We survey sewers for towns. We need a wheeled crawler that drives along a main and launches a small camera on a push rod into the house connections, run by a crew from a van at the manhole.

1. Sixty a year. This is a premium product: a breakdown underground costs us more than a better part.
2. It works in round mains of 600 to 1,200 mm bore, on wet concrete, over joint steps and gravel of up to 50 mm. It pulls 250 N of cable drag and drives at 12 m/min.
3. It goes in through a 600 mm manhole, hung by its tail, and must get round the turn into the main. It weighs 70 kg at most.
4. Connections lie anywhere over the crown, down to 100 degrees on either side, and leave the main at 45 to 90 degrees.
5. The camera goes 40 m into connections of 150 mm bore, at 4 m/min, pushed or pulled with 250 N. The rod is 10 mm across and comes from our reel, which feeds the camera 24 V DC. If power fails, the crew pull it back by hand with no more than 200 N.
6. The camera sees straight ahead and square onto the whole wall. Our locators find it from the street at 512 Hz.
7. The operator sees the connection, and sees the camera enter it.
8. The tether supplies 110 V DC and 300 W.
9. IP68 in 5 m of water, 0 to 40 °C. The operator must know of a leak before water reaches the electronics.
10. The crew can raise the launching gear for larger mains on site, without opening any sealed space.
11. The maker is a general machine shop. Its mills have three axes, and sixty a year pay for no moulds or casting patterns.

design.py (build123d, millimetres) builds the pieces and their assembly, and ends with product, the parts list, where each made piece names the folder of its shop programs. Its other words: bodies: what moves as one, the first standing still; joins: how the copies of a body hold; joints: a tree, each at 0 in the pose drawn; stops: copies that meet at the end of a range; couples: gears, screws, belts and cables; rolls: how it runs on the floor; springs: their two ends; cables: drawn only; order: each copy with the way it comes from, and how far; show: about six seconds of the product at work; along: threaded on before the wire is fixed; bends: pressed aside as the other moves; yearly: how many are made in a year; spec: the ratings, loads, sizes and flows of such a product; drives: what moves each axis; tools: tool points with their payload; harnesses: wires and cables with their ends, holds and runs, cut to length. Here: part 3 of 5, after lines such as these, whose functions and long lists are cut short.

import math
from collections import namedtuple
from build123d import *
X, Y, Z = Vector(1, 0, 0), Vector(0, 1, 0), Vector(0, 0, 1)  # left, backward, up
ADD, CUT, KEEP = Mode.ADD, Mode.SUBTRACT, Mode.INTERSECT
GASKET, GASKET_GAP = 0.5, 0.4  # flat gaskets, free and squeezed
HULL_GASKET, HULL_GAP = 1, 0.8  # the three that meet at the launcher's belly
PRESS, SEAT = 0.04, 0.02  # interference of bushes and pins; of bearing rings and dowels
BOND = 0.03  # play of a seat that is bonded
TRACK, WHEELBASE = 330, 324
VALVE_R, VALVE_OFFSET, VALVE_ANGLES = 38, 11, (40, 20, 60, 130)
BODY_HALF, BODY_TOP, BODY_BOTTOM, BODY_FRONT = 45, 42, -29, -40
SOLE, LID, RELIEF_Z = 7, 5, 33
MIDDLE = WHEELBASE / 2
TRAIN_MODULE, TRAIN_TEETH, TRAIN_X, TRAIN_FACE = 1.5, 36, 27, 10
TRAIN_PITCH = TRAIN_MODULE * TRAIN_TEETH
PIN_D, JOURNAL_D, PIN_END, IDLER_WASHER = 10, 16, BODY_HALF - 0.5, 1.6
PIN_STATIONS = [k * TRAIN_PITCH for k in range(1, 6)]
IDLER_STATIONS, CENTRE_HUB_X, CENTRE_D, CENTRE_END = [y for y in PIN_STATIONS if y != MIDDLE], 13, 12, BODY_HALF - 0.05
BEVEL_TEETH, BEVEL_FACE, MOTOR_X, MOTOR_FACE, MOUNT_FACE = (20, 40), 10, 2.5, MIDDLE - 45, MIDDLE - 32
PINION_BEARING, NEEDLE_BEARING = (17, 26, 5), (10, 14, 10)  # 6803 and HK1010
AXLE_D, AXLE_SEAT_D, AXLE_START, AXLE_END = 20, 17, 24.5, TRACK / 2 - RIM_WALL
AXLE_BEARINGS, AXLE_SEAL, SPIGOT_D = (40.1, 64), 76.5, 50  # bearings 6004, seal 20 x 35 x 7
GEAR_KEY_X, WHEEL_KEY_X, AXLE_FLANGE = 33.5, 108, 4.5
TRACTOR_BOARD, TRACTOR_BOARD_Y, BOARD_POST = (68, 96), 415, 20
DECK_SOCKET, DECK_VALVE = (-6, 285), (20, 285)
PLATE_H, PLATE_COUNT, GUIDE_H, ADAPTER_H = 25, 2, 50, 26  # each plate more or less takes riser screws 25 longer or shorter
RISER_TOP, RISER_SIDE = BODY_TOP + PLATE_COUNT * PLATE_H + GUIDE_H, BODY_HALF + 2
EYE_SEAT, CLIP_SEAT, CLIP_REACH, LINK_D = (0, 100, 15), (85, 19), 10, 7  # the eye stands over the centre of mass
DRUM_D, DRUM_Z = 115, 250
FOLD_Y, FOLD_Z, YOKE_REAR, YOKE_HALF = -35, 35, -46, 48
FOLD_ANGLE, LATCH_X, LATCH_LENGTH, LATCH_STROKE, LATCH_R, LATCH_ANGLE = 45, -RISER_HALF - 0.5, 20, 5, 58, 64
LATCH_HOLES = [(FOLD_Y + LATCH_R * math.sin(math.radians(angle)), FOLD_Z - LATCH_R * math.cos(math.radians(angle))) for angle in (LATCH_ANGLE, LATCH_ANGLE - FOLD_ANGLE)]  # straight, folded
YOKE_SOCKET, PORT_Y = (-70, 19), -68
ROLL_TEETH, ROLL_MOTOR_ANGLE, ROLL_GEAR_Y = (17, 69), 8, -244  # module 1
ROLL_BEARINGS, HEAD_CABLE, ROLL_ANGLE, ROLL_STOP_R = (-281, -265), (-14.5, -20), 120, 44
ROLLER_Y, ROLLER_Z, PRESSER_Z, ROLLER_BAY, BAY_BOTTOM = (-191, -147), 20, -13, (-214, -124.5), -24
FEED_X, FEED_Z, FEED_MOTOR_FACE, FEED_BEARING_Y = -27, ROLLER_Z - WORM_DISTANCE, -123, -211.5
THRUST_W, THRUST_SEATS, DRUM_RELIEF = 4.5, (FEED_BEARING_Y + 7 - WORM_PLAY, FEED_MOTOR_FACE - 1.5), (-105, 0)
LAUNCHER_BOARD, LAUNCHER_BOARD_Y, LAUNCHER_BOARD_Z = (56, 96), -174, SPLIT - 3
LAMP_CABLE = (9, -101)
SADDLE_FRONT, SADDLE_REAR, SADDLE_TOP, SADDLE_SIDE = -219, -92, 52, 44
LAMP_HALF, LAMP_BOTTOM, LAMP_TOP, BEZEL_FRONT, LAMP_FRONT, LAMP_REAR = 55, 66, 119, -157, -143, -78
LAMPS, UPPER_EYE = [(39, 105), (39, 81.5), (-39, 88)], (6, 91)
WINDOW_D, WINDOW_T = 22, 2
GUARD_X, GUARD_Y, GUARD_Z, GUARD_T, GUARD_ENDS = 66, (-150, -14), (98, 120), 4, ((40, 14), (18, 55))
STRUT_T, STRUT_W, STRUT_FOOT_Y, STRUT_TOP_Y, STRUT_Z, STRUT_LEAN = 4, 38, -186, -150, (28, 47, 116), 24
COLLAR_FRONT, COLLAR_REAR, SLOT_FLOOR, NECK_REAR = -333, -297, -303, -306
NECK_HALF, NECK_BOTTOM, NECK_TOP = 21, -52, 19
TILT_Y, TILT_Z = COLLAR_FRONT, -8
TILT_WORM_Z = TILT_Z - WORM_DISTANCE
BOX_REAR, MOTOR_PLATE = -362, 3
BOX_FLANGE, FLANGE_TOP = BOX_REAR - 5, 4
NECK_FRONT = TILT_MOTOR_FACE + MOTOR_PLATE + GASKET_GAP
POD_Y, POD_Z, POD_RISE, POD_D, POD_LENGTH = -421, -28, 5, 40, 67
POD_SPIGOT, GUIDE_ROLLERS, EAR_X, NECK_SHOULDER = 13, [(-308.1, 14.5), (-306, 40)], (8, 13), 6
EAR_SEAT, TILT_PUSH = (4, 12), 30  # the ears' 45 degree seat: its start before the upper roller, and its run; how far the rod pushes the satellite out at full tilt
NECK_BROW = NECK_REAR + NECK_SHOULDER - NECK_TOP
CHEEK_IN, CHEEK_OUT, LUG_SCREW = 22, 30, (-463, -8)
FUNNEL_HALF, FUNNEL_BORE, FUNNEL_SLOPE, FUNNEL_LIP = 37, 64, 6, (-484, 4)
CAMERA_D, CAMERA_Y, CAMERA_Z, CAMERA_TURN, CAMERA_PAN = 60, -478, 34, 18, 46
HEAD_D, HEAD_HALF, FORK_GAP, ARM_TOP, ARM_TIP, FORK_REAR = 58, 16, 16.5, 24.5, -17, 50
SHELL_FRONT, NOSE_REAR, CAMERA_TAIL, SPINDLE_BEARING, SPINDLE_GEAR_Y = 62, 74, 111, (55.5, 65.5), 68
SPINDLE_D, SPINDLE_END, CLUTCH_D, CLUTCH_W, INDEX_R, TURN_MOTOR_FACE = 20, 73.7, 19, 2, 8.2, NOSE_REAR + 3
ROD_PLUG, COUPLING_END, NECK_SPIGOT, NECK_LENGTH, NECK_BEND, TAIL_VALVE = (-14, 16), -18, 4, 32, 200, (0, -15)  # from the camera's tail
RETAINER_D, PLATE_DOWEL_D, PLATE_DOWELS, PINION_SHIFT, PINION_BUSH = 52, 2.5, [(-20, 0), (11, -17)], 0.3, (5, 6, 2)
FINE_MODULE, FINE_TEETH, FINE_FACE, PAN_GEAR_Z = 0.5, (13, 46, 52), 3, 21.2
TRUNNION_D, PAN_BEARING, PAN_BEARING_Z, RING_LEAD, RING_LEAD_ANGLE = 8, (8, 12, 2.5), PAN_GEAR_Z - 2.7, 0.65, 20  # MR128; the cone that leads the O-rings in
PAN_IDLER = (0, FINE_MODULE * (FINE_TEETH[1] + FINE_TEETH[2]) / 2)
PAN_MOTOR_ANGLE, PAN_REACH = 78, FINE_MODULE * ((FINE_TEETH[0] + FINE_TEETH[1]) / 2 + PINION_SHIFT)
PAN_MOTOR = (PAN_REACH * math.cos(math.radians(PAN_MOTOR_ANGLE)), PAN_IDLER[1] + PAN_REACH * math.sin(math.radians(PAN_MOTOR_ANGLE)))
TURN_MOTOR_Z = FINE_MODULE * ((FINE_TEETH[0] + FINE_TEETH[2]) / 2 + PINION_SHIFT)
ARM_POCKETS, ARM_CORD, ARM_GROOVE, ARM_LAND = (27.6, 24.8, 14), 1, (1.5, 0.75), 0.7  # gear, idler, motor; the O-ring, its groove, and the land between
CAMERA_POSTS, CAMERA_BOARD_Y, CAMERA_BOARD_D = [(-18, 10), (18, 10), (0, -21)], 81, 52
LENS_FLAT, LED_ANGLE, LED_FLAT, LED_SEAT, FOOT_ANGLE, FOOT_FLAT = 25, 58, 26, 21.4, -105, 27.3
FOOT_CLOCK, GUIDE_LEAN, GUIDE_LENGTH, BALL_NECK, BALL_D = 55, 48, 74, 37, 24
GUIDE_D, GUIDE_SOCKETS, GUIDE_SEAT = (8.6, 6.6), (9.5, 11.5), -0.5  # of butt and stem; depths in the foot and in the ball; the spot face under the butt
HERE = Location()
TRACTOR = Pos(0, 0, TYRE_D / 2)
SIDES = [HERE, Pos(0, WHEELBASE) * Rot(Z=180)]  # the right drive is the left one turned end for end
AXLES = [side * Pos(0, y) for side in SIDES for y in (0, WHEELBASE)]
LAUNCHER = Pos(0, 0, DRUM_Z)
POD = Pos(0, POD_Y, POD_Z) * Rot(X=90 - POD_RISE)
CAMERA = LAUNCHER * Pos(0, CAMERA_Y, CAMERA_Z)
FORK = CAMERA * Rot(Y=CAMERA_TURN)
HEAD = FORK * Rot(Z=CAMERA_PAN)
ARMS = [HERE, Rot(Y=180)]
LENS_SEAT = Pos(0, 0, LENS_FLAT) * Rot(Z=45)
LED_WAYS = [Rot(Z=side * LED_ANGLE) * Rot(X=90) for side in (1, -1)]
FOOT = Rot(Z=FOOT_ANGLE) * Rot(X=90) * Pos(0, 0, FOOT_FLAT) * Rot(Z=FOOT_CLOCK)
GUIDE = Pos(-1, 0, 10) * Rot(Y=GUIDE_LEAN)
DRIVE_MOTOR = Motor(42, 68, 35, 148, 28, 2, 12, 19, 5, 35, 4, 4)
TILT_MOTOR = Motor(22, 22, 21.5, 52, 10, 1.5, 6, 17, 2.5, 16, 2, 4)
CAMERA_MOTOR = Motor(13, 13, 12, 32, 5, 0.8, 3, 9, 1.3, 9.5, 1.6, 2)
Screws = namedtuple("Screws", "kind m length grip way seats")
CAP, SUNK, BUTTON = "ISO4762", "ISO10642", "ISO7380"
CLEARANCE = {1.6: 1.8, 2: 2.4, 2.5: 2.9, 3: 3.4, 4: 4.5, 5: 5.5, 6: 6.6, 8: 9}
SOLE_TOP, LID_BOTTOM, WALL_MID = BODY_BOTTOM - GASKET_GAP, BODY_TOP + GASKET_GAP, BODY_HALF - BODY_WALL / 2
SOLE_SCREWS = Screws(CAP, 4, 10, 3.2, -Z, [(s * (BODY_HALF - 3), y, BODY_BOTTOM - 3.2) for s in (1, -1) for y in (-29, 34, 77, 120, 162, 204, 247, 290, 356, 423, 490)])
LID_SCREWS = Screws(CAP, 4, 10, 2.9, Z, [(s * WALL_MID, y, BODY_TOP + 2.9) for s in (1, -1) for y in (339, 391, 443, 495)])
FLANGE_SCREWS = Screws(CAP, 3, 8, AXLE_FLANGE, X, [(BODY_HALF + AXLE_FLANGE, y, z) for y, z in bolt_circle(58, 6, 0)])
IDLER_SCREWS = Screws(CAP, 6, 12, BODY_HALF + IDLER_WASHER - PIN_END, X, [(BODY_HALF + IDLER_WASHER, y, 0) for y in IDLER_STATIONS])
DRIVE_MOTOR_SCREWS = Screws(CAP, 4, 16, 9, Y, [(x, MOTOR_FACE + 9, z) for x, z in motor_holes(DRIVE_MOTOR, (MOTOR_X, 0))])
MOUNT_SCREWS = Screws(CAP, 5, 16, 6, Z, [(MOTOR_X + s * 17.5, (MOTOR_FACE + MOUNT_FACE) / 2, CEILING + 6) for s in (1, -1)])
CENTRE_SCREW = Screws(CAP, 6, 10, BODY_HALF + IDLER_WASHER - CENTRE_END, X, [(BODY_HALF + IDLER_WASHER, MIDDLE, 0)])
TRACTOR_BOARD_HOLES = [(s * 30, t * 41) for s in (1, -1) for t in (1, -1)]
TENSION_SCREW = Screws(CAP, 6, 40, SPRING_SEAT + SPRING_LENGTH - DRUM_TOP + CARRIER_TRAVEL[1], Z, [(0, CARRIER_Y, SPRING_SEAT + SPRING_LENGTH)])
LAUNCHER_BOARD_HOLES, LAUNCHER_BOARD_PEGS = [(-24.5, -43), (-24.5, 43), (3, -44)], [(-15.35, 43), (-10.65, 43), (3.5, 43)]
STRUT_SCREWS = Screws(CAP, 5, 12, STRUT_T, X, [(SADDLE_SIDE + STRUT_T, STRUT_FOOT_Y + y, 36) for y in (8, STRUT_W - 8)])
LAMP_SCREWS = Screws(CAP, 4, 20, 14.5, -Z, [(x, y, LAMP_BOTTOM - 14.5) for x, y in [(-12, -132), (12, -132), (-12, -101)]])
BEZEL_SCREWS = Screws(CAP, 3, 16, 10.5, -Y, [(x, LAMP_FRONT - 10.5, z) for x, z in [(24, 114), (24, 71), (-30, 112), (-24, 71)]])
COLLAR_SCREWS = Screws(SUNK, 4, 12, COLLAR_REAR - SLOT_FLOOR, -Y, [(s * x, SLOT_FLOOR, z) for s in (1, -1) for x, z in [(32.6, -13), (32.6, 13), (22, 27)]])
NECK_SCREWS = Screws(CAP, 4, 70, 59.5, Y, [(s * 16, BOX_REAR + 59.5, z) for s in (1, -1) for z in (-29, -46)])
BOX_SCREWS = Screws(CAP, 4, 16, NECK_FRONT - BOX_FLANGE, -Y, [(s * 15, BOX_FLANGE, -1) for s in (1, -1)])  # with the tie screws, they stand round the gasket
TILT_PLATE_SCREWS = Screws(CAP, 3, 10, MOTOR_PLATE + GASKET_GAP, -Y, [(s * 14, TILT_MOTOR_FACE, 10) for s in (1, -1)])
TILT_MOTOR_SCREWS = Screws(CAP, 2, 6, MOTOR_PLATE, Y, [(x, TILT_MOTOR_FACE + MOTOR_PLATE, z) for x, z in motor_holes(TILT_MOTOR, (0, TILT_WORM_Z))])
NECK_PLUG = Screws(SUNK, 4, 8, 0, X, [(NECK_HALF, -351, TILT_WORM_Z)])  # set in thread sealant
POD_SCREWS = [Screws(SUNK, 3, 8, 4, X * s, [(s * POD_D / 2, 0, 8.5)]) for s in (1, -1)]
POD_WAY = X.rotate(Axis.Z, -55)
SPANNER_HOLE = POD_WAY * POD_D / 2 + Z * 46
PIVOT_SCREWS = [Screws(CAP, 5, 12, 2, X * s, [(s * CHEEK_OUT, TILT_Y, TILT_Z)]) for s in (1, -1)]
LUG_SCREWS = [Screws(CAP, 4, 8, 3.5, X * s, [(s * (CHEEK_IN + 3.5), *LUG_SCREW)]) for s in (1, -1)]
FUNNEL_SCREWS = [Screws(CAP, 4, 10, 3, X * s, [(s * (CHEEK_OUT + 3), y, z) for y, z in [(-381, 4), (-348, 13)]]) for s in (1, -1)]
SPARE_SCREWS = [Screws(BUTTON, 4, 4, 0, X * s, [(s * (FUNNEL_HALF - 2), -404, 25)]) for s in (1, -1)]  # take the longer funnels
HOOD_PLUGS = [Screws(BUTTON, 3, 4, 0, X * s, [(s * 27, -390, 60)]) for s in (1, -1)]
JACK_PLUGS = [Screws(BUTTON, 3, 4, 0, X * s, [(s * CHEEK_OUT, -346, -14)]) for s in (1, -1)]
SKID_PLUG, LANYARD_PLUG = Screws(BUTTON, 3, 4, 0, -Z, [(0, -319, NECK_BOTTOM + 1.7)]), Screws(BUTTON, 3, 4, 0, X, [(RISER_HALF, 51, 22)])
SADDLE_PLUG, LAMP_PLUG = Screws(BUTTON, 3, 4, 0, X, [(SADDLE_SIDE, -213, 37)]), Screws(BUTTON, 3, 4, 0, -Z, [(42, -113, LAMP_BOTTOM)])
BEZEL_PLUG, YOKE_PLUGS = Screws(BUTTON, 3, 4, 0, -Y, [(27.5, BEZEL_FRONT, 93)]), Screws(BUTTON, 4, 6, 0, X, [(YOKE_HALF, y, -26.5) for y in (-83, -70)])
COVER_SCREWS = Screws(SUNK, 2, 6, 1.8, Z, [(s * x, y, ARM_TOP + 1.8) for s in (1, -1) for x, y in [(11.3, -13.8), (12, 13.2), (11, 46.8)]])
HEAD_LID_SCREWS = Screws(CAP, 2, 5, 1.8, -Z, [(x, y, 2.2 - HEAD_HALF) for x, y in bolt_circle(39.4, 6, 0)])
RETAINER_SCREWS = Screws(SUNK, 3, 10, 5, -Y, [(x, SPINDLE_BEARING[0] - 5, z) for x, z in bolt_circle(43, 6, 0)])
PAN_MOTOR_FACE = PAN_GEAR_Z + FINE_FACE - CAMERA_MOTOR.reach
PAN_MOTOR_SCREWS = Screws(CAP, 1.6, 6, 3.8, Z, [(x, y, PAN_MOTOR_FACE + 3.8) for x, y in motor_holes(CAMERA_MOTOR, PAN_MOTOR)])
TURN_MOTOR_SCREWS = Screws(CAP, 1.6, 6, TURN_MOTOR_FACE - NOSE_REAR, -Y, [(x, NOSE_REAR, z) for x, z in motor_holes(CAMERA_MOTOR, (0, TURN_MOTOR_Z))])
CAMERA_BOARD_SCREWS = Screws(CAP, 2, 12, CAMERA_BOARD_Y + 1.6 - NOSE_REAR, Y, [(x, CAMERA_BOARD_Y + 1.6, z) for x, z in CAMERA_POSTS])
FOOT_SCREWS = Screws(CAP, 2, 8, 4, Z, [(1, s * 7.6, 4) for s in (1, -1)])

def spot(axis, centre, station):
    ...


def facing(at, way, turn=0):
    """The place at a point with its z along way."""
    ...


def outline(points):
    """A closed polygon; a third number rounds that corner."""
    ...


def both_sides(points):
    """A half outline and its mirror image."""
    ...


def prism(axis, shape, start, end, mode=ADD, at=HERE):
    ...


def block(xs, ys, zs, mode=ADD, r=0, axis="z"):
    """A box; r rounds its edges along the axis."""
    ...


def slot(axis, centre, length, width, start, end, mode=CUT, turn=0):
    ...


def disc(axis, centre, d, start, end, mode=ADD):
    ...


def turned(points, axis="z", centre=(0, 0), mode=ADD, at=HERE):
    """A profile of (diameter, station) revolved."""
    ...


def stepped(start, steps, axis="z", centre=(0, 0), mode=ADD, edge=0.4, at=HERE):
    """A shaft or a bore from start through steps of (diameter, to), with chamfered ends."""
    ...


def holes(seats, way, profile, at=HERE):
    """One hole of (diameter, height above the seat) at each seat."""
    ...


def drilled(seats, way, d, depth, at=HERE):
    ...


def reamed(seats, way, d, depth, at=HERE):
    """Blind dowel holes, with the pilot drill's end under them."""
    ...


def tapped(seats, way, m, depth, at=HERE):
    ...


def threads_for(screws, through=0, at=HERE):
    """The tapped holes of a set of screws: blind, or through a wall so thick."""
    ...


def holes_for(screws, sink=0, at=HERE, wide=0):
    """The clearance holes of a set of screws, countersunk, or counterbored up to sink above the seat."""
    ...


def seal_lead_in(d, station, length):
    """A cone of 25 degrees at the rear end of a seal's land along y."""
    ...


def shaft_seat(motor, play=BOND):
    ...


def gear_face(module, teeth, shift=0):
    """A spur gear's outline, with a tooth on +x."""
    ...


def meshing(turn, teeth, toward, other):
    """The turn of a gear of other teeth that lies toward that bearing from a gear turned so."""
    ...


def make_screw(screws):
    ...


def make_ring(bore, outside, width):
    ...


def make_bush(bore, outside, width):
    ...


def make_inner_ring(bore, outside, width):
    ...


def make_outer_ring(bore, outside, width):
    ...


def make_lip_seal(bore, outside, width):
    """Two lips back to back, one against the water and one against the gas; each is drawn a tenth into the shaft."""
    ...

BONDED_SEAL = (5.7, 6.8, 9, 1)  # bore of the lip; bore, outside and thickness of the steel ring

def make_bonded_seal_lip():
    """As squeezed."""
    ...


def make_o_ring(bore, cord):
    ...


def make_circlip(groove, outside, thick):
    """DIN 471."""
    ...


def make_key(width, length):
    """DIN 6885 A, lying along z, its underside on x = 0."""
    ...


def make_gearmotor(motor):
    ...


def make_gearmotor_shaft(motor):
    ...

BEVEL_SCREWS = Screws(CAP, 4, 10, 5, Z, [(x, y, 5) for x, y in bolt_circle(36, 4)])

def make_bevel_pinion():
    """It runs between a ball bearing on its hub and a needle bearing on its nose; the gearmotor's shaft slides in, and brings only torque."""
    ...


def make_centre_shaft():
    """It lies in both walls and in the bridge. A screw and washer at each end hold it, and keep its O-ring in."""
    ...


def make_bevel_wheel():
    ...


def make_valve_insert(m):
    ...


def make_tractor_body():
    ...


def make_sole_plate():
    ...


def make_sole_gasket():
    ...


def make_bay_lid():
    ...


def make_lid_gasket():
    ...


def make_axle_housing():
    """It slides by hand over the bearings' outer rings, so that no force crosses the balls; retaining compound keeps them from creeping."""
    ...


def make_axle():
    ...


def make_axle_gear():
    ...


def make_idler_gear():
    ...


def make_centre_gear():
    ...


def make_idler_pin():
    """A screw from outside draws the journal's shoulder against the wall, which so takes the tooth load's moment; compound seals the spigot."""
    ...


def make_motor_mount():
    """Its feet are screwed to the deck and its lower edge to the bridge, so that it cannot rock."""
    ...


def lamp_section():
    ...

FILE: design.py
def make_lamp_housing():
    with BuildPart() as housing:
        prism("y", lamp_section(), LAMP_FRONT, LAMP_REAR)
        block((-50.5, 50.5), (LAMP_FRONT, -93), (76, 107), CUT, 8.5, "y")
        block((28, 50.5), (LAMP_FRONT, -120), (70.5, 115.5), CUT, 10, "y")
        prism("x", [(LAMP_REAR - 10, LAMP_BOTTOM), (LAMP_REAR, LAMP_BOTTOM), (LAMP_REAR, LAMP_BOTTOM + 10)], -LAMP_HALF, LAMP_HALF, CUT)
        for s in (1, -1):  # cooling ribs
            for z in (82, 94, 106):
                block((s * (LAMP_HALF - 1.5), s * LAMP_HALF), (LAMP_FRONT, LAMP_REAR), (z - 2.5, z + 2.5), CUT)
        disc("z", LAMP_CABLE, 8, LAMP_BOTTOM, 76, CUT)
        threads_for(LAMP_SCREWS)
        threads_for(BEZEL_SCREWS)
        threads_for(LAMP_PLUG)
    return housing.part


def make_bezel_gasket():
    with BuildPart() as gasket:
        prism("z", lamp_section(), 0, GASKET)
        block((-50.5, 50.5), (76, 107), (0, GASKET), CUT, 8.5)
        block((28, 50.5), (70.5, 115.5), (0, GASKET), CUT, 10)
        holes([(x, z, GASKET) for x, _, z in BEZEL_SCREWS.seats], Z, [(3.4, 0), (3.4, -GASKET)])
    return gasket.part


LAMP_SEAT, EYE_DEPTH = BEZEL_FRONT + 6, 6


def make_lamp_bezel():
    back = LAMP_FRONT - GASKET_GAP
    with BuildPart() as bezel:
        prism("y", lamp_section(), BEZEL_FRONT, back)
        for zs in ((LAMP_TOP - 13, LAMP_TOP), (LAMP_BOTTOM, LAMP_BOTTOM + 11)):  # horns that shield the lens
            block((-20, -7), (BEZEL_FRONT - 14, BEZEL_FRONT), zs, r=3, axis="y")
        block((13, 19), (BEZEL_FRONT - 5, BEZEL_FRONT), (107.5, 112.5), r=2, axis="y")
        for centre in LAMPS:
            stepped(BEZEL_FRONT, [(WINDOW_D + 0.1, BEZEL_FRONT + 3), (20, LAMP_SEAT), (WINDOW_D + 0.2, back)], "y", centre, CUT, 0)
        stepped(BEZEL_FRONT, [(34, BEZEL_FRONT + EYE_DEPTH), (WINDOW_D + 0.1, BEZEL_FRONT + EYE_DEPTH + WINDOW_T), (14, back)], "y", UPPER_EYE, CUT, 0)
        holes_for(BEZEL_SCREWS, 4)
        threads_for(BEZEL_PLUG)
    return bezel.part

def bent_strip(start, heading, thick, legs, plane):
    """Sheet bent along a line in the plane. A leg is (length, span at its start, span at its end); a bend is (degrees to the left,), at a radius of one thickness."""
    at, span = Vector(start), legs[0][1]
    for leg in legs:
        way = X.rotate(Axis.Z, heading)
        left = way.rotate(Axis.Z, 90)
        if len(leg) == 3:
            end, span = at + way * leg[0], leg[2]
            corners = [at + Z * leg[1][0], end + Z * span[0], end + Z * span[1], at + Z * leg[1][1]]
            add(plane * Solid.extrude(Face(Wire.make_polygon([p - left * thick / 2 for p in corners])), left * thick))
        else:
            pivot = at + left * math.copysign(1.5 * thick, leg[0])
            corners = [at + left * s * thick / 2 + Z * z for s, z in ((1, span[0]), (1, span[1]), (-1, span[1]), (-1, span[0]))]
            add(plane * Solid.revolve(Face(Wire.make_polygon(corners)), abs(leg[0]), Axis(pivot, Z * math.copysign(1, leg[0]))))
            end, heading = pivot + (at - pivot).rotate(Axis.Z, leg[0]), heading + leg[0]
        at = end


GUARD_LEGS = [(GUARD_ENDS[0][0], GUARD_Z, GUARD_Z), (GUARD_ENDS[0][1],), (GUARD_Y[1] - GUARD_Y[0], GUARD_Z, GUARD_Z), (GUARD_ENDS[1][1],), (GUARD_ENDS[1][0], GUARD_Z, GUARD_Z)]
GUARD_HEADING = 90 - GUARD_ENDS[0][1]
GUARD_START = (Vector(GUARD_X - GUARD_T, GUARD_Y[0]) + (X * 1.5 * GUARD_T - Y * GUARD_ENDS[0][0]).rotate(Axis.Z, -GUARD_ENDS[0][1]))
STRUT_SPANS = [(-y - STRUT_W, -y) for y in (STRUT_FOOT_Y, STRUT_TOP_Y)]
STRUT_SLANT = (GUARD_X - STRUT_T - SADDLE_SIDE - 3 * STRUT_T * (1 - math.cos(math.radians(STRUT_LEAN)))) / math.sin(math.radians(STRUT_LEAN))
STRUT_RISE = STRUT_SLANT * math.cos(math.radians(STRUT_LEAN)) + 3 * STRUT_T * math.sin(math.radians(STRUT_LEAN))
STRUT_LEGS = [(STRUT_Z[1] - STRUT_Z[0], STRUT_SPANS[0], STRUT_SPANS[0]), (-STRUT_LEAN,), (STRUT_SLANT, *STRUT_SPANS), (STRUT_LEAN,),
              (STRUT_Z[2] - STRUT_Z[1] - STRUT_RISE, STRUT_SPANS[1], STRUT_SPANS[1])]
STRUT_START = Vector(SADDLE_SIDE + STRUT_T / 2, STRUT_Z[0])


def make_guard():
    with BuildPart() as guard:
        bent_strip(GUARD_START, GUARD_HEADING, GUARD_T, GUARD_LEGS, Plane.XY)
    return guard.part


def make_guard_strut():
    with BuildPart() as strut:
        bent_strip(STRUT_START, 90, STRUT_T, STRUT_LEGS, Plane.XZ)
        holes_for(STRUT_SCREWS)
    return strut.part


# ======== Roll head and funnel
def make_collar():
    with BuildPart() as collar:
        stepped(COLLAR_FRONT, [(DRUM_D, COLLAR_REAR)], "y", edge=(0.6, 1))
        disc("y", (0, 0), 78, COLLAR_REAR - 1, COLLAR_REAR, CUT)
        prism("x", [(COLLAR_FRONT, 10), (COLLAR_FRONT + 7, DRUM_D / 2), (COLLAR_FRONT, DRUM_D / 2)], -DRUM_D, DRUM_D, CUT)
        block((-FUNNEL_HALF - 1, FUNNEL_HALF + 1), (COLLAR_FRONT, NECK_REAR), (-22, DRUM_D), CUT, 6.5, "y")
        prism("y", both_sides([(NECK_HALF, -10, 3), (NECK_HALF, -22, 6.5), (FUNNEL_HALF + 1, -22, 6.5), (FUNNEL_HALF + 1, DRUM_D)]), NECK_REAR, SLOT_FLOOR, CUT)
        block((-NECK_HALF - 0.05, NECK_HALF + 0.05), (COLLAR_FRONT, NECK_REAR), (-DRUM_D, 0), CUT)
        disc("x", (TILT_Y, TILT_Z), 14, -DRUM_D, DRUM_D, CUT)  # way for the key to the pivot screws
        block((-14.5, 14.5), (SLOT_FLOOR, COLLAR_REAR), (-6, 50), CUT, 6.5, "y")  # way of the rod, room for its guide rollers
        reamed([(0, COLLAR_REAR, -ROLL_STOP_R)], Y, 4, 5.5)
        stepped(NECK_REAR, [(9.2, NECK_REAR + 1.2), (6, COLLAR_REAR - 2.2), (9.2, COLLAR_REAR)], "y", HEAD_CABLE, CUT, 0)  # cable way, with an O-ring in each face
        holes_for(COLLAR_SCREWS)
        holes_for(NECK_SCREWS, 6)
    return collar.part


def neck_section():
    return both_sides([(NECK_HALF, NECK_BOTTOM, 2), (NECK_HALF, NECK_TOP, 2)])


def make_tilt_gear_case():
    """When the funnel is raised, its ears stop the satellite short of the bore's end, which leaves the rod room for its bend."""
    with BuildPart() as case:
        (y, z), (start, slope) = GUIDE_ROLLERS[1], EAR_SEAT
        seat = [(y - start, z + 5, 4), (y - start - slope, z + 5 - slope, 10), (y - start - slope, NECK_TOP, 4.2)]
        prism("x", [(NECK_FRONT, NECK_BOTTOM), (NECK_REAR, NECK_BOTTOM), (NECK_REAR, NECK_SHOULDER + 3, 8.5), (y + 5, NECK_TOP), (y + 5, z + 5, 4), *seat, (NECK_FRONT, NECK_TOP)], -NECK_HALF, NECK_HALF)
        for xs in ((-NECK_HALF, -EAR_X[1]), (-EAR_X[0], EAR_X[0]), (EAR_X[1], NECK_HALF)):  # leaves two ears for the rod's guide rollers
            prism("x", [(NECK_REAR + 30, NECK_SHOULDER - 30), (NECK_REAR + 30, NECK_SHOULDER + 50), (TILT_Y, NECK_SHOULDER + 50), (TILT_Y, NECK_TOP), (NECK_BROW, NECK_TOP)], *xs, CUT)
        for centre in GUIDE_ROLLERS:
            disc("x", centre, 4 - SEAT, -NECK_HALF, NECK_HALF, CUT)
        holes(SKID_PLUG.seats, -Z, [(7, 2), (7, 0)])
        threads_for(SKID_PLUG)
        for top, floor in ((7.5, -311), (12, -315), (17, -319.5)):  # room of the worm wheel
            block((-7, 7), (NECK_FRONT, floor), (-31, top), CUT, 6.3, "y")
        stepped(NECK_FRONT, [(21, TILT_Y + 12), (10, TILT_Y + 20)], "y", (0, TILT_WORM_Z), CUT, 0)
        stepped(-NECK_HALF, [(16, NECK_HALF)], "x", (TILT_Y, TILT_Z), CUT)
        disc("y", HEAD_CABLE, 6, NECK_FRONT, NECK_REAR, CUT)
        holes_for(NECK_SCREWS)
        threads_for(TILT_PLATE_SCREWS)
        threads_for(BOX_SCREWS)
        holes(NECK_PLUG.seats, X, [(8.96, 0), (4, -2.48), (4, -12)])
    return case.part


def neck_holes(height):
    disc("z", HEAD_CABLE, 6, 0, height, CUT)
    for screws in (NECK_SCREWS, BOX_SCREWS, TILT_PLATE_SCREWS):
        holes([(x, z, height) for x, _, z in screws.seats], Z, [(CLEARANCE[screws.m], 0), (CLEARANCE[screws.m], -height)])


def make_tilt_motor_plate():
    with BuildPart() as plate:
        prism("z", neck_section(), 0, MOTOR_PLATE)
        chamfer(plate.faces().sort_by(Axis.Z)[-1].edges(), 0.8)
        neck_holes(MOTOR_PLATE)
        stepped(0, [(6.5, MOTOR_PLATE - TILT_MOTOR.rise - 0.1), (TILT_MOTOR.pilot + 0.1, MOTOR_PLATE)], centre=(0, TILT_WORM_Z), mode=CUT, edge=0)  # the step bears the worm's thrust
        holes([(x, z, MOTOR_PLATE) for x, _, z in TILT_MOTOR_SCREWS.seats], Z, [(CLEARANCE[2], 0), (CLEARANCE[2], -MOTOR_PLATE)])
    return plate.part


def make_tilt_gasket():
    with BuildPart() as gasket:
        prism("z", neck_section(), 0, GASKET)
        neck_holes(GASKET)
        disc("z", (0, TILT_WORM_Z), 23, 0, GASKET, CUT)
    return gasket.part


def make_housing_gasket():
    with BuildPart() as gasket:
        block((-NECK_HALF, NECK_HALF), (NECK_BOTTOM, FLANGE_TOP), (0, GASKET), r=2)
        neck_holes(GASKET)
        disc("z", (0, TILT_WORM_Z), 23, 0, GASKET, CUT)
    return gasket.part


BOX_TOP, BOX_PLUG = -5, (NECK_HALF - 2.5, -377, -24)


def make_tilt_housing():
    with BuildPart() as box:
        prism("x", [(BOX_FLANGE, BOX_TOP), (BOX_FLANGE, FLANGE_TOP), (BOX_REAR, FLANGE_TOP), (BOX_REAR, -55), (-395, -56), (-436, -52.5), (-436, BOX_TOP)], -NECK_HALF, NECK_HALF)
        prism("z", [(-30, -11), (30, -11), (30, 40), (-30, 40)], 0, 30, CUT, POD)  # seat of the pod, above the chin
        turned([(0, 0), (POD_D + 2.6, 0), (POD_D + 2.6, 30), (0, 30)], mode=CUT, at=POD)
        for s in (1, -1):  # the flanks step in above the chin's crease
            prism("x", [(BOX_REAR - 4, FLANGE_TOP), (BOX_REAR - 4, -36, 4.5), (-390, -31), (-440, -53), (-440, FLANGE_TOP)], s * (NECK_HALF - 1), s * NECK_HALF, CUT)
        disc("y", (0, TILT_WORM_Z), TILT_MOTOR.d + 1, -415, BOX_REAR, CUT)
        block((-10, 10), (-415, BOX_REAR), (-42, -9), CUT, 6.5, "y")
        block((-18, 0), (-392, BOX_REAR), (-24.5, -11), CUT, 6.3, "y")
        stepped(0, [(31.9, POD_SPIGOT)], edge=0, at=POD)  # spigot of the pod
        holes([(0, 3, POD_SPIGOT)], Z, [(18, 0), (18, -21)], POD)
        holes([BOX_PLUG], X, [(12, 3), (12, 0), (6, 0), (6, -9)])
        threads_for(NECK_SCREWS)
        holes_for(BOX_SCREWS)
        for screw in POD_SCREWS:
            threads_for(screw, at=POD)
    return box.part


def make_camera_pod():
    with BuildPart() as pod:
        turned([(0, 0), (POD_D + 2, 0), (POD_D + 2, 4, 0.5), (POD_D, 4), (POD_D, POD_LENGTH - 16, 30), (34, POD_LENGTH, 1), (0, POD_LENGTH)])
        stepped(0, [(32, POD_SPIGOT + 1.6), (26, POD_LENGTH - 16), (14, POD_LENGTH - WINDOW_T), (30.1, POD_LENGTH)], mode=CUT, edge=(0.4, 0))
        for screw in POD_SCREWS:
            holes_for(screw._replace(grip=4.5))
        drilled([SPANNER_HOLE], POD_WAY, 4, 1.2)  # for the pin spanner
    return pod.part


def make_tilt_shaft():
    end = CHEEK_OUT - 2
    with BuildPart() as shaft:
        stepped(-end, [(11.96, end)])
        for s in (1, -1):
            for t in (1, -1):
                block((t * 4.46, t * 7), (-7, 7), (s * (CHEEK_IN - 0.3), s * end), CUT)
            tapped([(0, 0, s * end)], Z * s, 5, 11.5)
        slot("x", (0, 0), 12, 4, 3.5, 6, turn=90)
    return shaft.part


def lip_height(y):
    """The line on which funnel and cheeks meet."""
    return FUNNEL_LIP[1] - (y - FUNNEL_LIP[0]) * math.tan(math.radians(FUNNEL_SLOPE))


def cheek(side, foot):
    """Its leg rests on the collar, where the tilt finds its zero."""
    k = (1 - side) // 2
    prism("x", [FUNNEL_LIP, (-390, lip_height(-390), 2.2), (-390, 11, 3), (-370, 11, 4), (-366, 19), (-341, 38, 3), (-323, 19, 4), (-323, -18, 8.5), (COLLAR_FRONT, -19, 2.2), *foot,
                (-346, -14.2, 12), (-440, -4.5, 10), (-463, -39, 3), (-498, -33, 13), (-487, -9, 12)], side * CHEEK_IN, side * CHEEK_OUT)
    slot("x", (TILT_Y, TILT_Z), 17, 9, side * CHEEK_IN, side * (CHEEK_OUT - 2), turn=90)
    holes_for(PIVOT_SCREWS[k])
    holes(LUG_SCREWS[k].seats, X * side, [(17, 4.5), (9.2, 0.6), (9.2, 0), (4.5, 0), (4.5, -3.5)])
    for screws in (FUNNEL_SCREWS[k], JACK_PLUGS[k]):
        threads_for(screws, CHEEK_OUT - CHEEK_IN)


def make_left_cheek():
    with BuildPart() as plate:
        cheek(1, [(COLLAR_FRONT, -51, 2), (-343, -49, 4), (-346, -40, 10)])
    return plate.part


def make_right_cheek():
    with BuildPart() as plate:
        cheek(-1, [(COLLAR_FRONT, -54.5, 2.2), (-304, -54.5, 1), (-304, -58, 1), (-346, -59, 2)])  # with a toe under the collar
    return plate.part


def make_funnel():
    slope = Pos(0, *FUNNEL_LIP) * Rot(X=-FUNNEL_SLOPE)
    with BuildPart() as funnel:
        prism("y", both_sides([(CHEEK_OUT + 2, 0), (FUNNEL_HALF, 6, 6), (FUNNEL_HALF, 41, 12), (25, 76)]), -20, 160, at=slope)
        block((-CHEEK_IN, CHEEK_IN), (-500, -330), (-20, 8), CUT)
        block((-CHEEK_IN, CHEEK_IN), (FUNNEL_LIP[0], -380), (0, 8))
        for s in (1, -1):  # tabs for the lug screws
            prism("x", Pos(LUG_SCREW[0], 0) * outline(both_sides([(7, LUG_SCREW[1] - 4, 2), (7, 0, 6.3), (18, 0), (18, 1)])), s * 17, s * CHEEK_IN)
        prism("x", [(-486, -20), (-486, 5), (-442, 39), (-401, 68, 3), (-362, 60, 8), (-345, 43, 4), (-346, 26, 20), (-339, 12, 7), (-361, -2, 10), (-361, -20)], -40, 40, KEEP)
        home = CAMERA_Y + CAMERA_TAIL  # the camera lies on the bore's floor, its tail against the bore's end
        stepped(-486, [(FUNNEL_BORE, home)], "y", (0, CAMERA_Z - 0.1 + (FUNNEL_BORE - CAMERA_D) / 2), CUT, (3, 0))
        block((-20, 20), (-500, home), (CAMERA_Z, 90), CUT, 10.2)
        block((-16, 16), (home - 12, -330), (CAMERA_Z, 90), CUT)
        block((-CHEEK_OUT, CHEEK_OUT), (-398, -320), (-20, CAMERA_Z + 6), CUT, 6.3)
        for k in range(2):
            holes_for(FUNNEL_SCREWS[k], 5, wide=9)
            threads_for(LUG_SCREWS[k], 5)
            holes(SPARE_SCREWS[k].seats, SPARE_SCREWS[k].way, [(9, 3), (9, 0), (4, 0), (4, -7)])
            holes(HOOD_PLUGS[k].seats, HOOD_PLUGS[k].way, [(6.5, 5), (6.5, 0), (3, 0), (3, -9)])
    return funnel.part


# ======== Satellite camera
def make_camera_shell():
    with BuildPart() as shell:
        stepped(SHELL_FRONT, [(CAMERA_D, CAMERA_TAIL)], "y", edge=(0.3, 8))
        turned([(0, SHELL_FRONT), (55, SHELL_FRONT), (54, SHELL_FRONT + 1), (54, CAMERA_TAIL - 8), (46, CAMERA_TAIL - 3), (16, CAMERA_TAIL - 3), (16, CAMERA_TAIL), (0, CAMERA_TAIL)], "y", mode=CUT)  # M16 x 1
        disc("y", TAIL_VALVE, 5, SHELL_FRONT, CAMERA_TAIL, CUT)  # M5
        disc("y", (0, TURN_MOTOR_Z), CAMERA_MOTOR.can - 0.4, SHELL_FRONT, TURN_MOTOR_FACE + CAMERA_MOTOR.length + 0.3, CUT)  # clears the motor's end
        for turn in SHELL_TURNS:
            holes_for(SHELL_SCREW._replace(grip=4), at=turn)
    return shell.part


SHELL_TURNS = [Rot(Y=angle) for angle in (90, 210, 330)]
SHELL_SCREW = Screws(SUNK, 3, 8, 3, Z, [(0, SHELL_FRONT + 4.5, CAMERA_D / 2)])


def make_camera_nose():
    (front, rear), floor = SPINDLE_BEARING, SPINDLE_GEAR_Y - 0.2
    with BuildPart() as nose:
        stepped(FORK_REAR + 0.5, [(CAMERA_D, SHELL_FRONT), (53.96, NOSE_REAR - 3.6), (51.6, NOSE_REAR - 1.6), (53.96, NOSE_REAR)], "y", edge=(1, 0.5))
        stepped(FORK_REAR + 0.5, [(RETAINER_D, front), (35.8, front + 1.15), (32, rear), (29, rear + 0.3), (25, floor), (29, NOSE_REAR)], "y", mode=CUT, edge=0.3)
        stepped(rear - 0.5, [(PINION_BUSH[1], floor), (14, NOSE_REAR)], "y", (0, TURN_MOTOR_Z), CUT, 0)
        reamed([(x, NOSE_REAR, z) for x, z in PLATE_DOWELS], Y, PLATE_DOWEL_D, 3)
        threads_for(CAMERA_BOARD_SCREWS)
        threads_for(RETAINER_SCREWS)
        for turn in SHELL_TURNS:
            threads_for(SHELL_SCREW, at=turn)
    return nose.part


def make_bearing_retainer():
    """It holds the lip seal, and its shoulder clamps the spindle bearing's outer ring against every pull on the head."""
    front = SPINDLE_BEARING[0]
    with BuildPart() as ring:
        stepped(FORK_REAR + 0.5, [(RETAINER_D - 0.04, front)], "y", edge=0.3)
        stepped(FORK_REAR + 0.5, [(32, front - 1), (28.5, front)], "y", mode=CUT, edge=(0.3, 0))
        holes_for(RETAINER_SCREWS)
    return ring.part


def make_camera_motor_plate():
    with BuildPart() as plate:
        disc("z", (0, 0), CAMERA_BOARD_D, 0, 3)
        disc("z", (0, 0), 12.5, 0, 3, CUT)
        stepped(0, [(CAMERA_MOTOR.pilot + 0.1, 1), (PINION_BUSH[1], 3)], centre=(0, TURN_MOTOR_Z), mode=CUT, edge=0)
        for centre in PLATE_DOWELS:
            disc("z", centre, PLATE_DOWEL_D + SEAT, 0, 3, CUT)
        for screws in (TURN_MOTOR_SCREWS, CAMERA_BOARD_SCREWS):
            holes([(x, z, 3) for x, _, z in screws.seats], Z, [(CLEARANCE[screws.m], 0), (CLEARANCE[screws.m], -3)])
    return plate.part


SPINDLE_CLIP = SPINDLE_GEAR_Y + FINE_FACE + 0.2


def clutch_steps(gear):
    """The groove for a tolerance ring under the gear at that station. Through 4:1, the rings slip at 0.25 (rotation) and 0.35 N m (pan) on gearmotors that bear 0.35 without end."""
    start = gear + (FINE_FACE - CLUTCH_W) / 2
    return [(SPINDLE_D - SEAT, start), (CLUTCH_D, start + CLUTCH_W)]


def arm_seal_line():
    """The middle of the O-ring that runs round the pockets of either arm."""
    gear, idler, motor = (d + 2 * ARM_LAND + ARM_GROOVE[0] for d in ARM_POCKETS)
    with BuildSketch(mode=Mode.PRIVATE) as area:
        Circle(gear / 2)
        with Locations(PAN_IDLER):
            Circle(idler / 2)
        with Locations((0, PAN_MOTOR[1])):
            SlotCenterToCenter(2 * PAN_MOTOR[0], motor)
        fillet([corner for corner in area.vertices() if 1 < corner.Y < PAN_MOTOR[1] - 1 and abs(corner.Y - PAN_IDLER[1]) > 1], 2.5)
    return area.face().outer_wire()


def make_arm_o_ring():
    """As it lies in its groove."""
    line = arm_seal_line()
    with BuildPart() as ring:
        sweep(Plane(line @ 0, z_dir=line % 0) * Face(Wire.make_circle(ARM_CORD / 2)), line)
    return ring.part


def make_camera_fork():
    """A cone under each bearing seat leads the trunnion's O-ring into its bore (ISO 3601-2)."""
    seat, floor, mouth = SPINDLE_D - SEAT, PAN_GEAR_Z - 0.2, PAN_BEARING_Z - 0.2
    outer, inner = (arm_seal_line().offset_2d(s * ARM_GROOVE[0] / 2) for s in (1, -1))
    with BuildPart() as fork:
        stepped(ARM_TIP, [(CAMERA_D, FORK_REAR), (24, SPINDLE_BEARING[0]), *clutch_steps(SPINDLE_GEAR_Y), (seat, SPINDLE_CLIP), (19, SPINDLE_CLIP + 1.3), (seat, SPINDLE_END)], "y", edge=(0, 0.3))
        seal_lead_in(24, SPINDLE_BEARING[0], 1.2)
        stepped(44, [(7, 56.5), (13, NOSE_REAR)], "y", mode=CUT, edge=0)
        disc("y", (0, -INDEX_R), 2.1, SPINDLE_END - 3, SPINDLE_END, CUT)  # magnet that marks the rotation's zero
        block((-40, 40), (-40, 30.5), (-FORK_GAP, FORK_GAP), CUT)
        for arm in ARMS:
            prism("z", [(-30, -30), (30, -30), (30, FORK_REAR), (-30, FORK_REAR)], ARM_TOP, 40, CUT, arm)
            prism("z", Face(outer, [inner]), ARM_TOP - ARM_GROOVE[1], ARM_TOP, CUT, arm)
            threads_for(COVER_SCREWS, at=arm)
            stepped(FORK_GAP, [(TRUNNION_D, mouth), (10.8, PAN_BEARING_Z), (PAN_BEARING[1] + SEAT, floor), (ARM_POCKETS[0], ARM_TOP)], mode=CUT, edge=0, at=arm)
            holes([(0, 0, mouth)], Z, [(TRUNNION_D + 2 * RING_LEAD * math.tan(math.radians(RING_LEAD_ANGLE)), 0), (TRUNNION_D, -RING_LEAD)], arm)
        # gears in the upper arm, motor in the base, wires in the lower arm
        disc("z", PAN_IDLER, ARM_POCKETS[1], floor, ARM_TOP, CUT)
        disc("z", PAN_MOTOR, ARM_POCKETS[2], floor, ARM_TOP, CUT)
        disc("z", PAN_IDLER, 3 - SEAT, FORK_GAP, floor, CUT)
        stepped(PAN_MOTOR_FACE, [(PINION_BUSH[1], PAN_MOTOR_FACE + 3), (PINION_BUSH[0] + 0.2, floor)], centre=PAN_MOTOR, mode=CUT, edge=0)
        holes_for(PAN_MOTOR_SCREWS, 3)
        slot("z", (0, PAN_MOTOR[1]), 2 * PAN_MOTOR[0] + ARM_POCKETS[2], ARM_POCKETS[2], -ARM_TOP, PAN_MOTOR_FACE)
        block((-7, 7), (0, 42), (-ARM_TOP, -floor), CUT)
    return fork.part


def make_arm_cover():
    with BuildPart() as cover:
        disc("y", (0, 0), CAMERA_D, ARM_TIP, FORK_REAR)
        block((-16.8, 16.8), (ARM_TIP, FORK_REAR), (ARM_TOP, CAMERA_D), KEEP)
        holes_for(COVER_SCREWS, 4, wide=5)
        for centre, d in ((PAN_MOTOR, PINION_BUSH[1]), (PAN_IDLER, 3.1)):  # for the pinion's outer bush and the idler's pin
            disc("z", centre, d, ARM_TOP, ARM_TOP + 2.3, CUT)
    return cover.part


def make_tip_lens():
    with BuildPart() as lens:
        turned([(0, ARM_TIP), (CAMERA_D, ARM_TIP), (CAMERA_D, ARM_TIP - 5, 4.8), (0, ARM_TIP - 5)], "y")
        block((-CAMERA_D, CAMERA_D), (-30, 0), (FORK_GAP, CAMERA_D), KEEP)
    return lens.part


def make_spindle_gear():
    """Its hub reaches from the bearing's inner ring to the circlip."""
    start, end = SPINDLE_BEARING[1] - SPINDLE_GEAR_Y, SPINDLE_CLIP - SPINDLE_GEAR_Y
    with BuildPart() as gear:
        prism("z", gear_face(FINE_MODULE, FINE_TEETH[2]), 0, FINE_FACE)
        disc("z", (0, 0), 23, start, end)
        stepped(start, [(SPINDLE_D, end)], mode=CUT, edge=0.3)
    return gear.part


PINION_BUSHES = (1 + FINE_FACE - CAMERA_MOTOR.reach, FINE_FACE + 0.3)  # from the teeth's face on the motor's side, positive away from the motor


def make_camera_pinion():
    """It runs in a bush on each side of its teeth; the gearmotor's shaft slides in, and brings only torque."""
    start, end = PINION_BUSHES[0] + 0.35, PINION_BUSHES[1] + PINION_BUSH[2]
    with BuildPart() as pinion:
        prism("z", gear_face(FINE_MODULE, FINE_TEETH[0], PINION_SHIFT), 0, FINE_FACE)
        stepped(start, [(PINION_BUSH[0] - BOND, end)], edge=0.2)
        prism("z", shaft_seat(CAMERA_MOTOR, 0.06), start, end, CUT)
    return pinion.part


def make_pan_idler():
    with BuildPart() as gear:
        prism("z", gear_face(FINE_MODULE, FINE_TEETH[1]), 0, FINE_FACE)
        disc("z", (0, 0), 3.03, 0, FINE_FACE, CUT)
    return gear.part


TRUNNION_GROOVE = (FORK_GAP + 0.1, FORK_GAP + 1.4)


def trunnion_steps():
    return [(7.96, TRUNNION_GROOVE[0]), (6.4, TRUNNION_GROOVE[1]), (7.98, PAN_GEAR_Z - 0.2)]


def make_pan_gear():
    with BuildPart() as gear:
        prism("z", gear_face(FINE_MODULE, FINE_TEETH[2]), 0, FINE_FACE)
        stepped(0, [(SPINDLE_D, FINE_FACE)], mode=CUT, edge=0.3)
    return gear.part


def make_pan_trunnion():
    """It carries the pan gear on a tolerance ring; two flats drive the head."""
    with BuildPart() as pin:
        stepped(HEAD_HALF - 4, [*trunnion_steps(), (9, PAN_GEAR_Z), *clutch_steps(PAN_GEAR_Z), (SPINDLE_D - SEAT, PAN_GEAR_Z + FINE_FACE)], edge=(0.3, 0))
        for s in (1, -1):
            block((-5, 5), (s * 2.46, s * 5), (0, HEAD_HALF), CUT)
    return pin.part


def make_cable_trunnion():
    with BuildPart() as pin:
        stepped(HEAD_HALF - 4, [*trunnion_steps(), (9, PAN_GEAR_Z + 0.4)], edge=(0.3, 0))
        stepped(HEAD_HALF - 4, [(4.5, PAN_GEAR_Z + 0.4)], mode=CUT, edge=(0.3, 0.8))
    return pin.part


LID_SEAT, LID_RING = 4 - HEAD_HALF, 5.3 - HEAD_HALF


def make_camera_head():
    ahead = Rot(X=90)
    with BuildPart() as head:
        Sphere(HEAD_D / 2, rotation=(0, 0, 90))
        block((-30, 30), (-30, 30), (-HEAD_HALF, HEAD_HALF), KEEP)
        disc("z", (0, 0), 45, -HEAD_HALF, LID_SEAT, CUT)
        stepped(LID_SEAT, [(34, HEAD_HALF - 6)], mode=CUT, edge=(0.4, 0))
        stepped(10, [(14, LENS_FLAT - WINDOW_T), (WINDOW_D + 0.1, LENS_FLAT), (31, 30)], mode=CUT, edge=0, at=ahead)
        for way in LED_WAYS:
            stepped(10, [(17, LED_SEAT), (WINDOW_D + 0.2, LED_FLAT), (27, 30)], mode=CUT, edge=0, at=way)
        stepped(0, [(21, 5)], mode=CUT, edge=0, at=FOOT)
        slot("z", (0, 0), 12, 5, HEAD_HALF - 4.2, HEAD_HALF)
        threads_for(HEAD_LID_SCREWS)
        threads_for(FOOT_SCREWS, at=FOOT)
        threads_for(LENS_SCREWS, at=ahead * LENS_SEAT)
    return head.part


LENS_SCREWS = Screws(CAP, 1.6, 3, 0.8, Z, [(0, s * 12.9, 0.8) for s in (1, -1)])


def make_head_lid():
    with BuildPart() as lid:
        stepped(-HEAD_HALF, [(44.9, LID_SEAT), (33.96, LID_RING - 1), (31.6, LID_RING + 1), (33.96, LID_RING + 2)], edge=0.3)  # the spigot's O-ring lies inside the screws
        stepped(-HEAD_HALF, [(8, LID_SEAT), (29, 0)], mode=CUT, edge=0)
        holes_for(HEAD_LID_SCREWS, 3)
    return lid.part


def make_lens_ring():
    with BuildPart() as ring:
        disc("z", (0, 0), 26, 0, 2)
        prism("z", [(8, -10), (8, 10), (0, 16.3, 2.6), (-8, 10), (-8, -10), (0, -16.3, 2.6)], 0, 2)
        stepped(0, [(19, 2)], mode=CUT, edge=(0, 0.8))
        holes_for(LENS_SCREWS, 2)
    return ring.part


def make_led_cover():
    with BuildPart() as cover:
        Sphere(HEAD_D / 2)
        stepped(LED_SEAT + 1, [(WINDOW_D + 0.1, LED_FLAT), (24.5, HEAD_D)], mode=KEEP, edge=0)
        disc("z", (0, 0), 19, 0, LED_FLAT - 1, CUT)
    return cover.part


def make_guide_foot():
    """The guide's butt seats on a spot face, from which the slanted socket starts square."""
    with BuildPart() as foot:
        turned([(0, 0), (25, 0), (25, 13, 9), (0, 13)])
        holes([(0, 0, 0)], Z, [(GUIDE_D[0], 12), (GUIDE_D[0], GUIDE_SEAT), (GUIDE_D[1], GUIDE_SEAT), (GUIDE_D[1], -GUIDE_SOCKETS[0])], GUIDE)
        holes_for(FOOT_SCREWS, 9)
    return foot.part


def make_guide_rod():
    """Hard polyurethane, 64 Shore D: it steers the camera, and bends aside when the ball catches."""
    with BuildPart() as rod:
        (butt, stem), start, tip = (d - 0.1 for d in GUIDE_D), 0.1 - GUIDE_SOCKETS[0], BALL_NECK + GUIDE_SOCKETS[1]
        turned([(0, start), (stem - 1, start), (stem, start + 0.5), (stem, GUIDE_SEAT), (butt, GUIDE_SEAT), (butt, 6), (stem, 10), (stem, tip - 0.5), (stem - 1, tip), (0, tip)])
    return rod.part


def make_guide_ball():
    with BuildPart() as ball:
        turned([(0, BALL_NECK), (8.4, BALL_NECK), (9.8, BALL_NECK + 0.7), (9.8, 52), (15, GUIDE_LENGTH - 9), (0, GUIDE_LENGTH - 9)])
        with Locations((0, 0, GUIDE_LENGTH)):
            Sphere(BALL_D / 2)
        drilled([(0, 0, BALL_NECK)], -Z, GUIDE_D[1], GUIDE_SOCKETS[1])
    return ball.part


# ======== Bare boards
def make_tractor_board():
    with BuildPart() as board:
        with BuildSketch():
            RectangleRounded(*TRACTOR_BOARD, 5)
            with Locations(TRACTOR_BOARD_HOLES):
                Circle(1.6, mode=CUT)
        extrude(amount=1.6)
    return board.part


def make_launcher_board():
    with BuildPart() as board:
        with BuildSketch():
            RectangleRounded(*LAUNCHER_BOARD, 3)
            with Locations(LAUNCHER_BOARD_HOLES):
                Circle(1.6, mode=CUT)
            with Locations(LAUNCHER_BOARD_PEGS):
                Circle(1.5, mode=CUT)
        extrude(amount=1.6)
    return board.part


CAMERA_BOARD_SLOT = 14.5  # passes the motor and the slip ring's leads

def make_camera_board():
    with BuildPart() as board:
        with BuildSketch():
            Circle(CAMERA_BOARD_D / 2)
            with Locations((0, -CAMERA_BOARD_D / 2)):
                SlotCenterToCenter(CAMERA_BOARD_D - 8, CAMERA_BOARD_SLOT, rotation=90, mode=CUT)
            with Locations([(x, -z) for x, z in CAMERA_POSTS]):
                Circle(1.1, mode=CUT)
        extrude(amount=1.6)
    return board.part


def make_led_board():
    with BuildPart() as board:
        disc("z", (0, 0), WINDOW_D, 0, 1)
    return board.part


# ======== Places of the copies
def fitted(sets, frame, repeats=(HERE,)):
    """The screws of one set, or of a left and a right one, in their places."""
    sets = sets if isinstance(sets, list) else [sets]
    screw = make_screw(sets[0])
    return [frame * repeat * facing(seat, screws.way) * screw for repeat in repeats for screws in sets for seat in screws.seats]


def each(part, places):
    return [place * part for place in places]


def on_axles(*stations, way=X, lift=0):
    return [TRACTOR * axle * facing((x, 0, 0), way, angle) * Pos(lift, 0) for axle, angle in zip(AXLES, VALVE_ANGLES) for x in stations]


def on_pins(x, stations=PIN_STATIONS):
    return [TRACTOR * side * facing((x, y, 0), X, 180 / TRAIN_TEETH * (round(y / TRAIN_PITCH) % 2)) for side in SIDES for y in stations]


def on_rollers(x, z=ROLLER_Z, way=X):
    return [LAUNCHER * facing((x, y, z), way) for y in ROLLER_Y]


def on_both(x, y, z):
    return [LAUNCHER * facing((s * x, y, z), X * s) for s in (1, -1)]


def ahead(y, centre=(0, 0), turn=0, frame=LAUNCHER):
    return frame * facing(spot("y", centre, y), -Y, turn)


def astern(y, centre=(0, 0), turn=0, frame=LAUNCHER):
    return frame * facing(spot("y", centre, y), Y, turn)


DRIVES, WHEELS = [TRACTOR * side for side in SIDES], on_axles(TRACK / 2)
LEVELS = [TRACTOR * Pos(0, 0, z) for z in [*[BODY_TOP + k * PLATE_H for k in range(PLATE_COUNT + 1)], RISER_TOP]]
MOUNT_SEALS = [drive * facing(seat, -Z) for drive in DRIVES for seat in MOUNT_SCREWS.seats]
BEVEL_TURN = 180 / BEVEL_TEETH[0] - 180 / TRAIN_TEETH * BEVEL_TEETH[1] / BEVEL_TEETH[0]
ROLL_PINION_TURN = -meshing(90, ROLL_TEETH[1], -ROLL_MOTOR_ANGLE, ROLL_TEETH[0])
TURN_PINION_TURN = -meshing(CAMERA_TURN, FINE_TEETH[2], -90, FINE_TEETH[0])
PAN_IDLER_TURN = meshing(CAMERA_PAN, FINE_TEETH[2], 90, FINE_TEETH[1])
PAN_PINION_TURN = meshing(PAN_IDLER_TURN, FINE_TEETH[1], PAN_MOTOR_ANGLE, FINE_TEETH[0])
CAMERA_SHAFTS = [ahead(TURN_MOTOR_FACE, (0, TURN_MOTOR_Z), TURN_PINION_TURN, CAMERA), FORK * Pos(*PAN_MOTOR, PAN_MOTOR_FACE) * Rot(Z=PAN_PINION_TURN)]
CAMERA_PINIONS = [shaft * Pos(0, 0, CAMERA_MOTOR.reach - FINE_FACE) for shaft in CAMERA_SHAFTS]
SQUEEZE, HULL_SQUEEZE = (GASKET - GASKET_GAP) / 2, (HULL_GASKET - HULL_GAP) / 2
LENS = HEAD * Rot(X=90)
LINK_SOCKETS = [TRACTOR * Pos(*DECK_SOCKET, BODY_TOP), LAUNCHER * facing((-YOKE_HALF, *YOKE_SOCKET), -X)]
LINK_PLUGS = [LINK_SOCKETS[0] * Rot(Z=-115), LINK_SOCKETS[1] * Rot(Z=-23)]  # the second points at the folding axis
CLIP = LEVELS[-1] * Plane((-RISER_SIDE, *CLIP_SEAT), x_dir=Z, z_dir=-X).location
LATCH, TENSION = LAUNCHER * facing((LATCH_X, *LATCH_HOLES[0]), -X), LAUNCHER * Pos(TENSION_SCREW.seats[0])
THRUSTS = [astern(THRUST_SEATS[0], (FEED_X, FEED_Z)), ahead(THRUST_SEATS[1], (FEED_X, FEED_Z))]
CAMERA_MODULES = [ahead(BEZEL_FRONT + EYE_DEPTH + WINDOW_T, UPPER_EYE), LAUNCHER * POD * Pos(0, 0, POD_LENGTH - WINDOW_T), LENS * Pos(0, 0, LENS_FLAT - WINDOW_T)]
LAMP_MODULES, LED_BOARDS = [ahead(LAMP_SEAT + 1, centre) for centre in LAMPS], [HEAD * way * Pos(0, 0, LED_SEAT) for way in LED_WAYS]

if __name__ == "__main__":
    assembly = Compound(children=[
        TRACTOR * make_tractor_body(),  # Tractor body-1
        TRACTOR * make_sole_plate(),  # Sole plate-1
        TRACTOR * Pos(0, 0, SOLE_TOP - SQUEEZE) * make_sole_gasket(),  # Sole gasket-1
        *fitted(SOLE_SCREWS, TRACTOR),  # Sole screw
        TRACTOR * make_bay_lid(),  # Bay lid-1
        TRACTOR * Pos(0, 0, BODY_TOP - SQUEEZE) * make_lid_gasket(),  # Lid gasket-1
        *fitted(LID_SCREWS, TRACTOR),  # Lid screw
        *each(make_valve_insert(8), [ahead(BODY_FRONT + 1.5, (0, RELIEF_Z), 0, TRACTOR), LAUNCHER * facing((1.5 - DRUM_D / 2, *DRUM_RELIEF), -X)]),  # Relief valve
        *each(make_axle_housing(), [TRACTOR * axle for axle in AXLES]),  # Axle housing
        *fitted(FLANGE_SCREWS, TRACTOR, AXLES),  # Flange screw
        *each(make_o_ring(47.3, 1.5), on_axles(BODY_HALF - 2.4)),  # Flange O-ring
        *each(make_axle(), [TRACTOR * axle * Rot(X=angle - 90) for axle, angle in zip(AXLES, VALVE_ANGLES)]),  # Axle
        *each(make_inner_ring(20, 42, 12), on_axles(*AXLE_BEARINGS)),  # Axle bearing inner
        *each(make_outer_ring(20, 42, 12), on_axles(*AXLE_BEARINGS)),  # Axle bearing outer
        *each(make_lip_seal(20, 35, 7), on_axles(AXLE_SEAL)),  # Axle seal
        *each(make_key(5, 12), on_axles(GEAR_KEY_X, lift=AXLE_SEAT_D / 2 - 3)),  # Gear key
        *each(make_key(6, 32), on_axles(WHEEL_KEY_X, lift=AXLE_D / 2 - 3.5)),  # Wheel key
        *each(make_axle_gear(), on_axles(TRAIN_X)),  # Axle gear
        *each(make_circlip(16.2, 20.8, 1), on_axles(TRAIN_X - 1)),  # Axle circlip
        *each(make_idler_pin(), on_pins(0, IDLER_STATIONS)),  # Idler pin
        *each(make_bush(JOURNAL_D, JOURNAL_D + 4, TRAIN_FACE + 0.8), on_pins(TRAIN_X, IDLER_STATIONS)),  # Idler bush
        *each(make_ring(6.4, 18, IDLER_WASHER), on_pins(BODY_HALF, IDLER_STATIONS)),  # Idler washer
        *fitted(IDLER_SCREWS, TRACTOR, SIDES),  # Idler screw
        *each(make_idler_gear(), on_pins(TRAIN_X, IDLER_STATIONS)),  # Idler gear
        *each(make_centre_gear(), on_pins(TRAIN_X, [MIDDLE])),  # Centre gear
        TRACTOR * facing((0, MIDDLE, 0), X) * make_centre_shaft(),  # Centre shaft-1
        *each(make_o_ring(11.7, 1.5), on_pins(BODY_HALF - 1.3, [MIDDLE])),  # Centre O-ring
        *each(make_ring(6.4, 18, IDLER_WASHER), on_pins(BODY_HALF, [MIDDLE])),  # Centre washer
        *fitted(CENTRE_SCREW, TRACTOR, SIDES),  # Centre screw
        *each(make_bush(CENTRE_D, CENTRE_D + 4, 10), on_pins(TRAIN_X + 0.8, [MIDDLE]) + on_pins(CENTRE_HUB_X - 0.8, [MIDDLE])),  # Centre bush
        *each(make_bevel_wheel(), on_pins(MOTOR_X, [MIDDLE])),  # Bevel wheel
        *fitted(BEVEL_SCREWS, HERE, on_pins(TRAIN_X, [MIDDLE])),  # Bevel screw
        *each(make_bevel_pinion(), [ahead(MIDDLE, (MOTOR_X, 0), BEVEL_TURN, drive) for drive in DRIVES]),  # Bevel pinion
        *each(make_gearmotor(DRIVE_MOTOR), [astern(MOTOR_FACE, (MOTOR_X, 0), 0, drive) for drive in DRIVES]),  # Drive motor
        *each(make_gearmotor_shaft(DRIVE_MOTOR), [astern(MOTOR_FACE, (MOTOR_X, 0), -BEVEL_TURN, drive) for drive in DRIVES]),  # Drive motor shaft
        *each(make_motor_mount(), DRIVES),  # Motor mount
        *fitted(DRIVE_MOTOR_SCREWS, TRACTOR, SIDES),  # Drive motor screw
        *fitted(MOUNT_SCREWS, TRACTOR, SIDES),  # Mount screw
        *each(make_ring(*BONDED_SEAL[1:]), MOUNT_SEALS),  # Bonded seal ring
        *each(make_bonded_seal_lip(), MOUNT_SEALS),  # Bonded seal lip
        *each(make_inner_ring(*PINION_BEARING), [ahead(MOUNT_FACE, (MOTOR_X, 0), 0, drive) for drive in DRIVES]),  # Pinion bearing inner
        *each(make_outer_ring(*PINION_BEARING), [ahead(MOUNT_FACE, (MOTOR_X, 0), 0, drive) for drive in DRIVES]),  # Pinion bearing outer
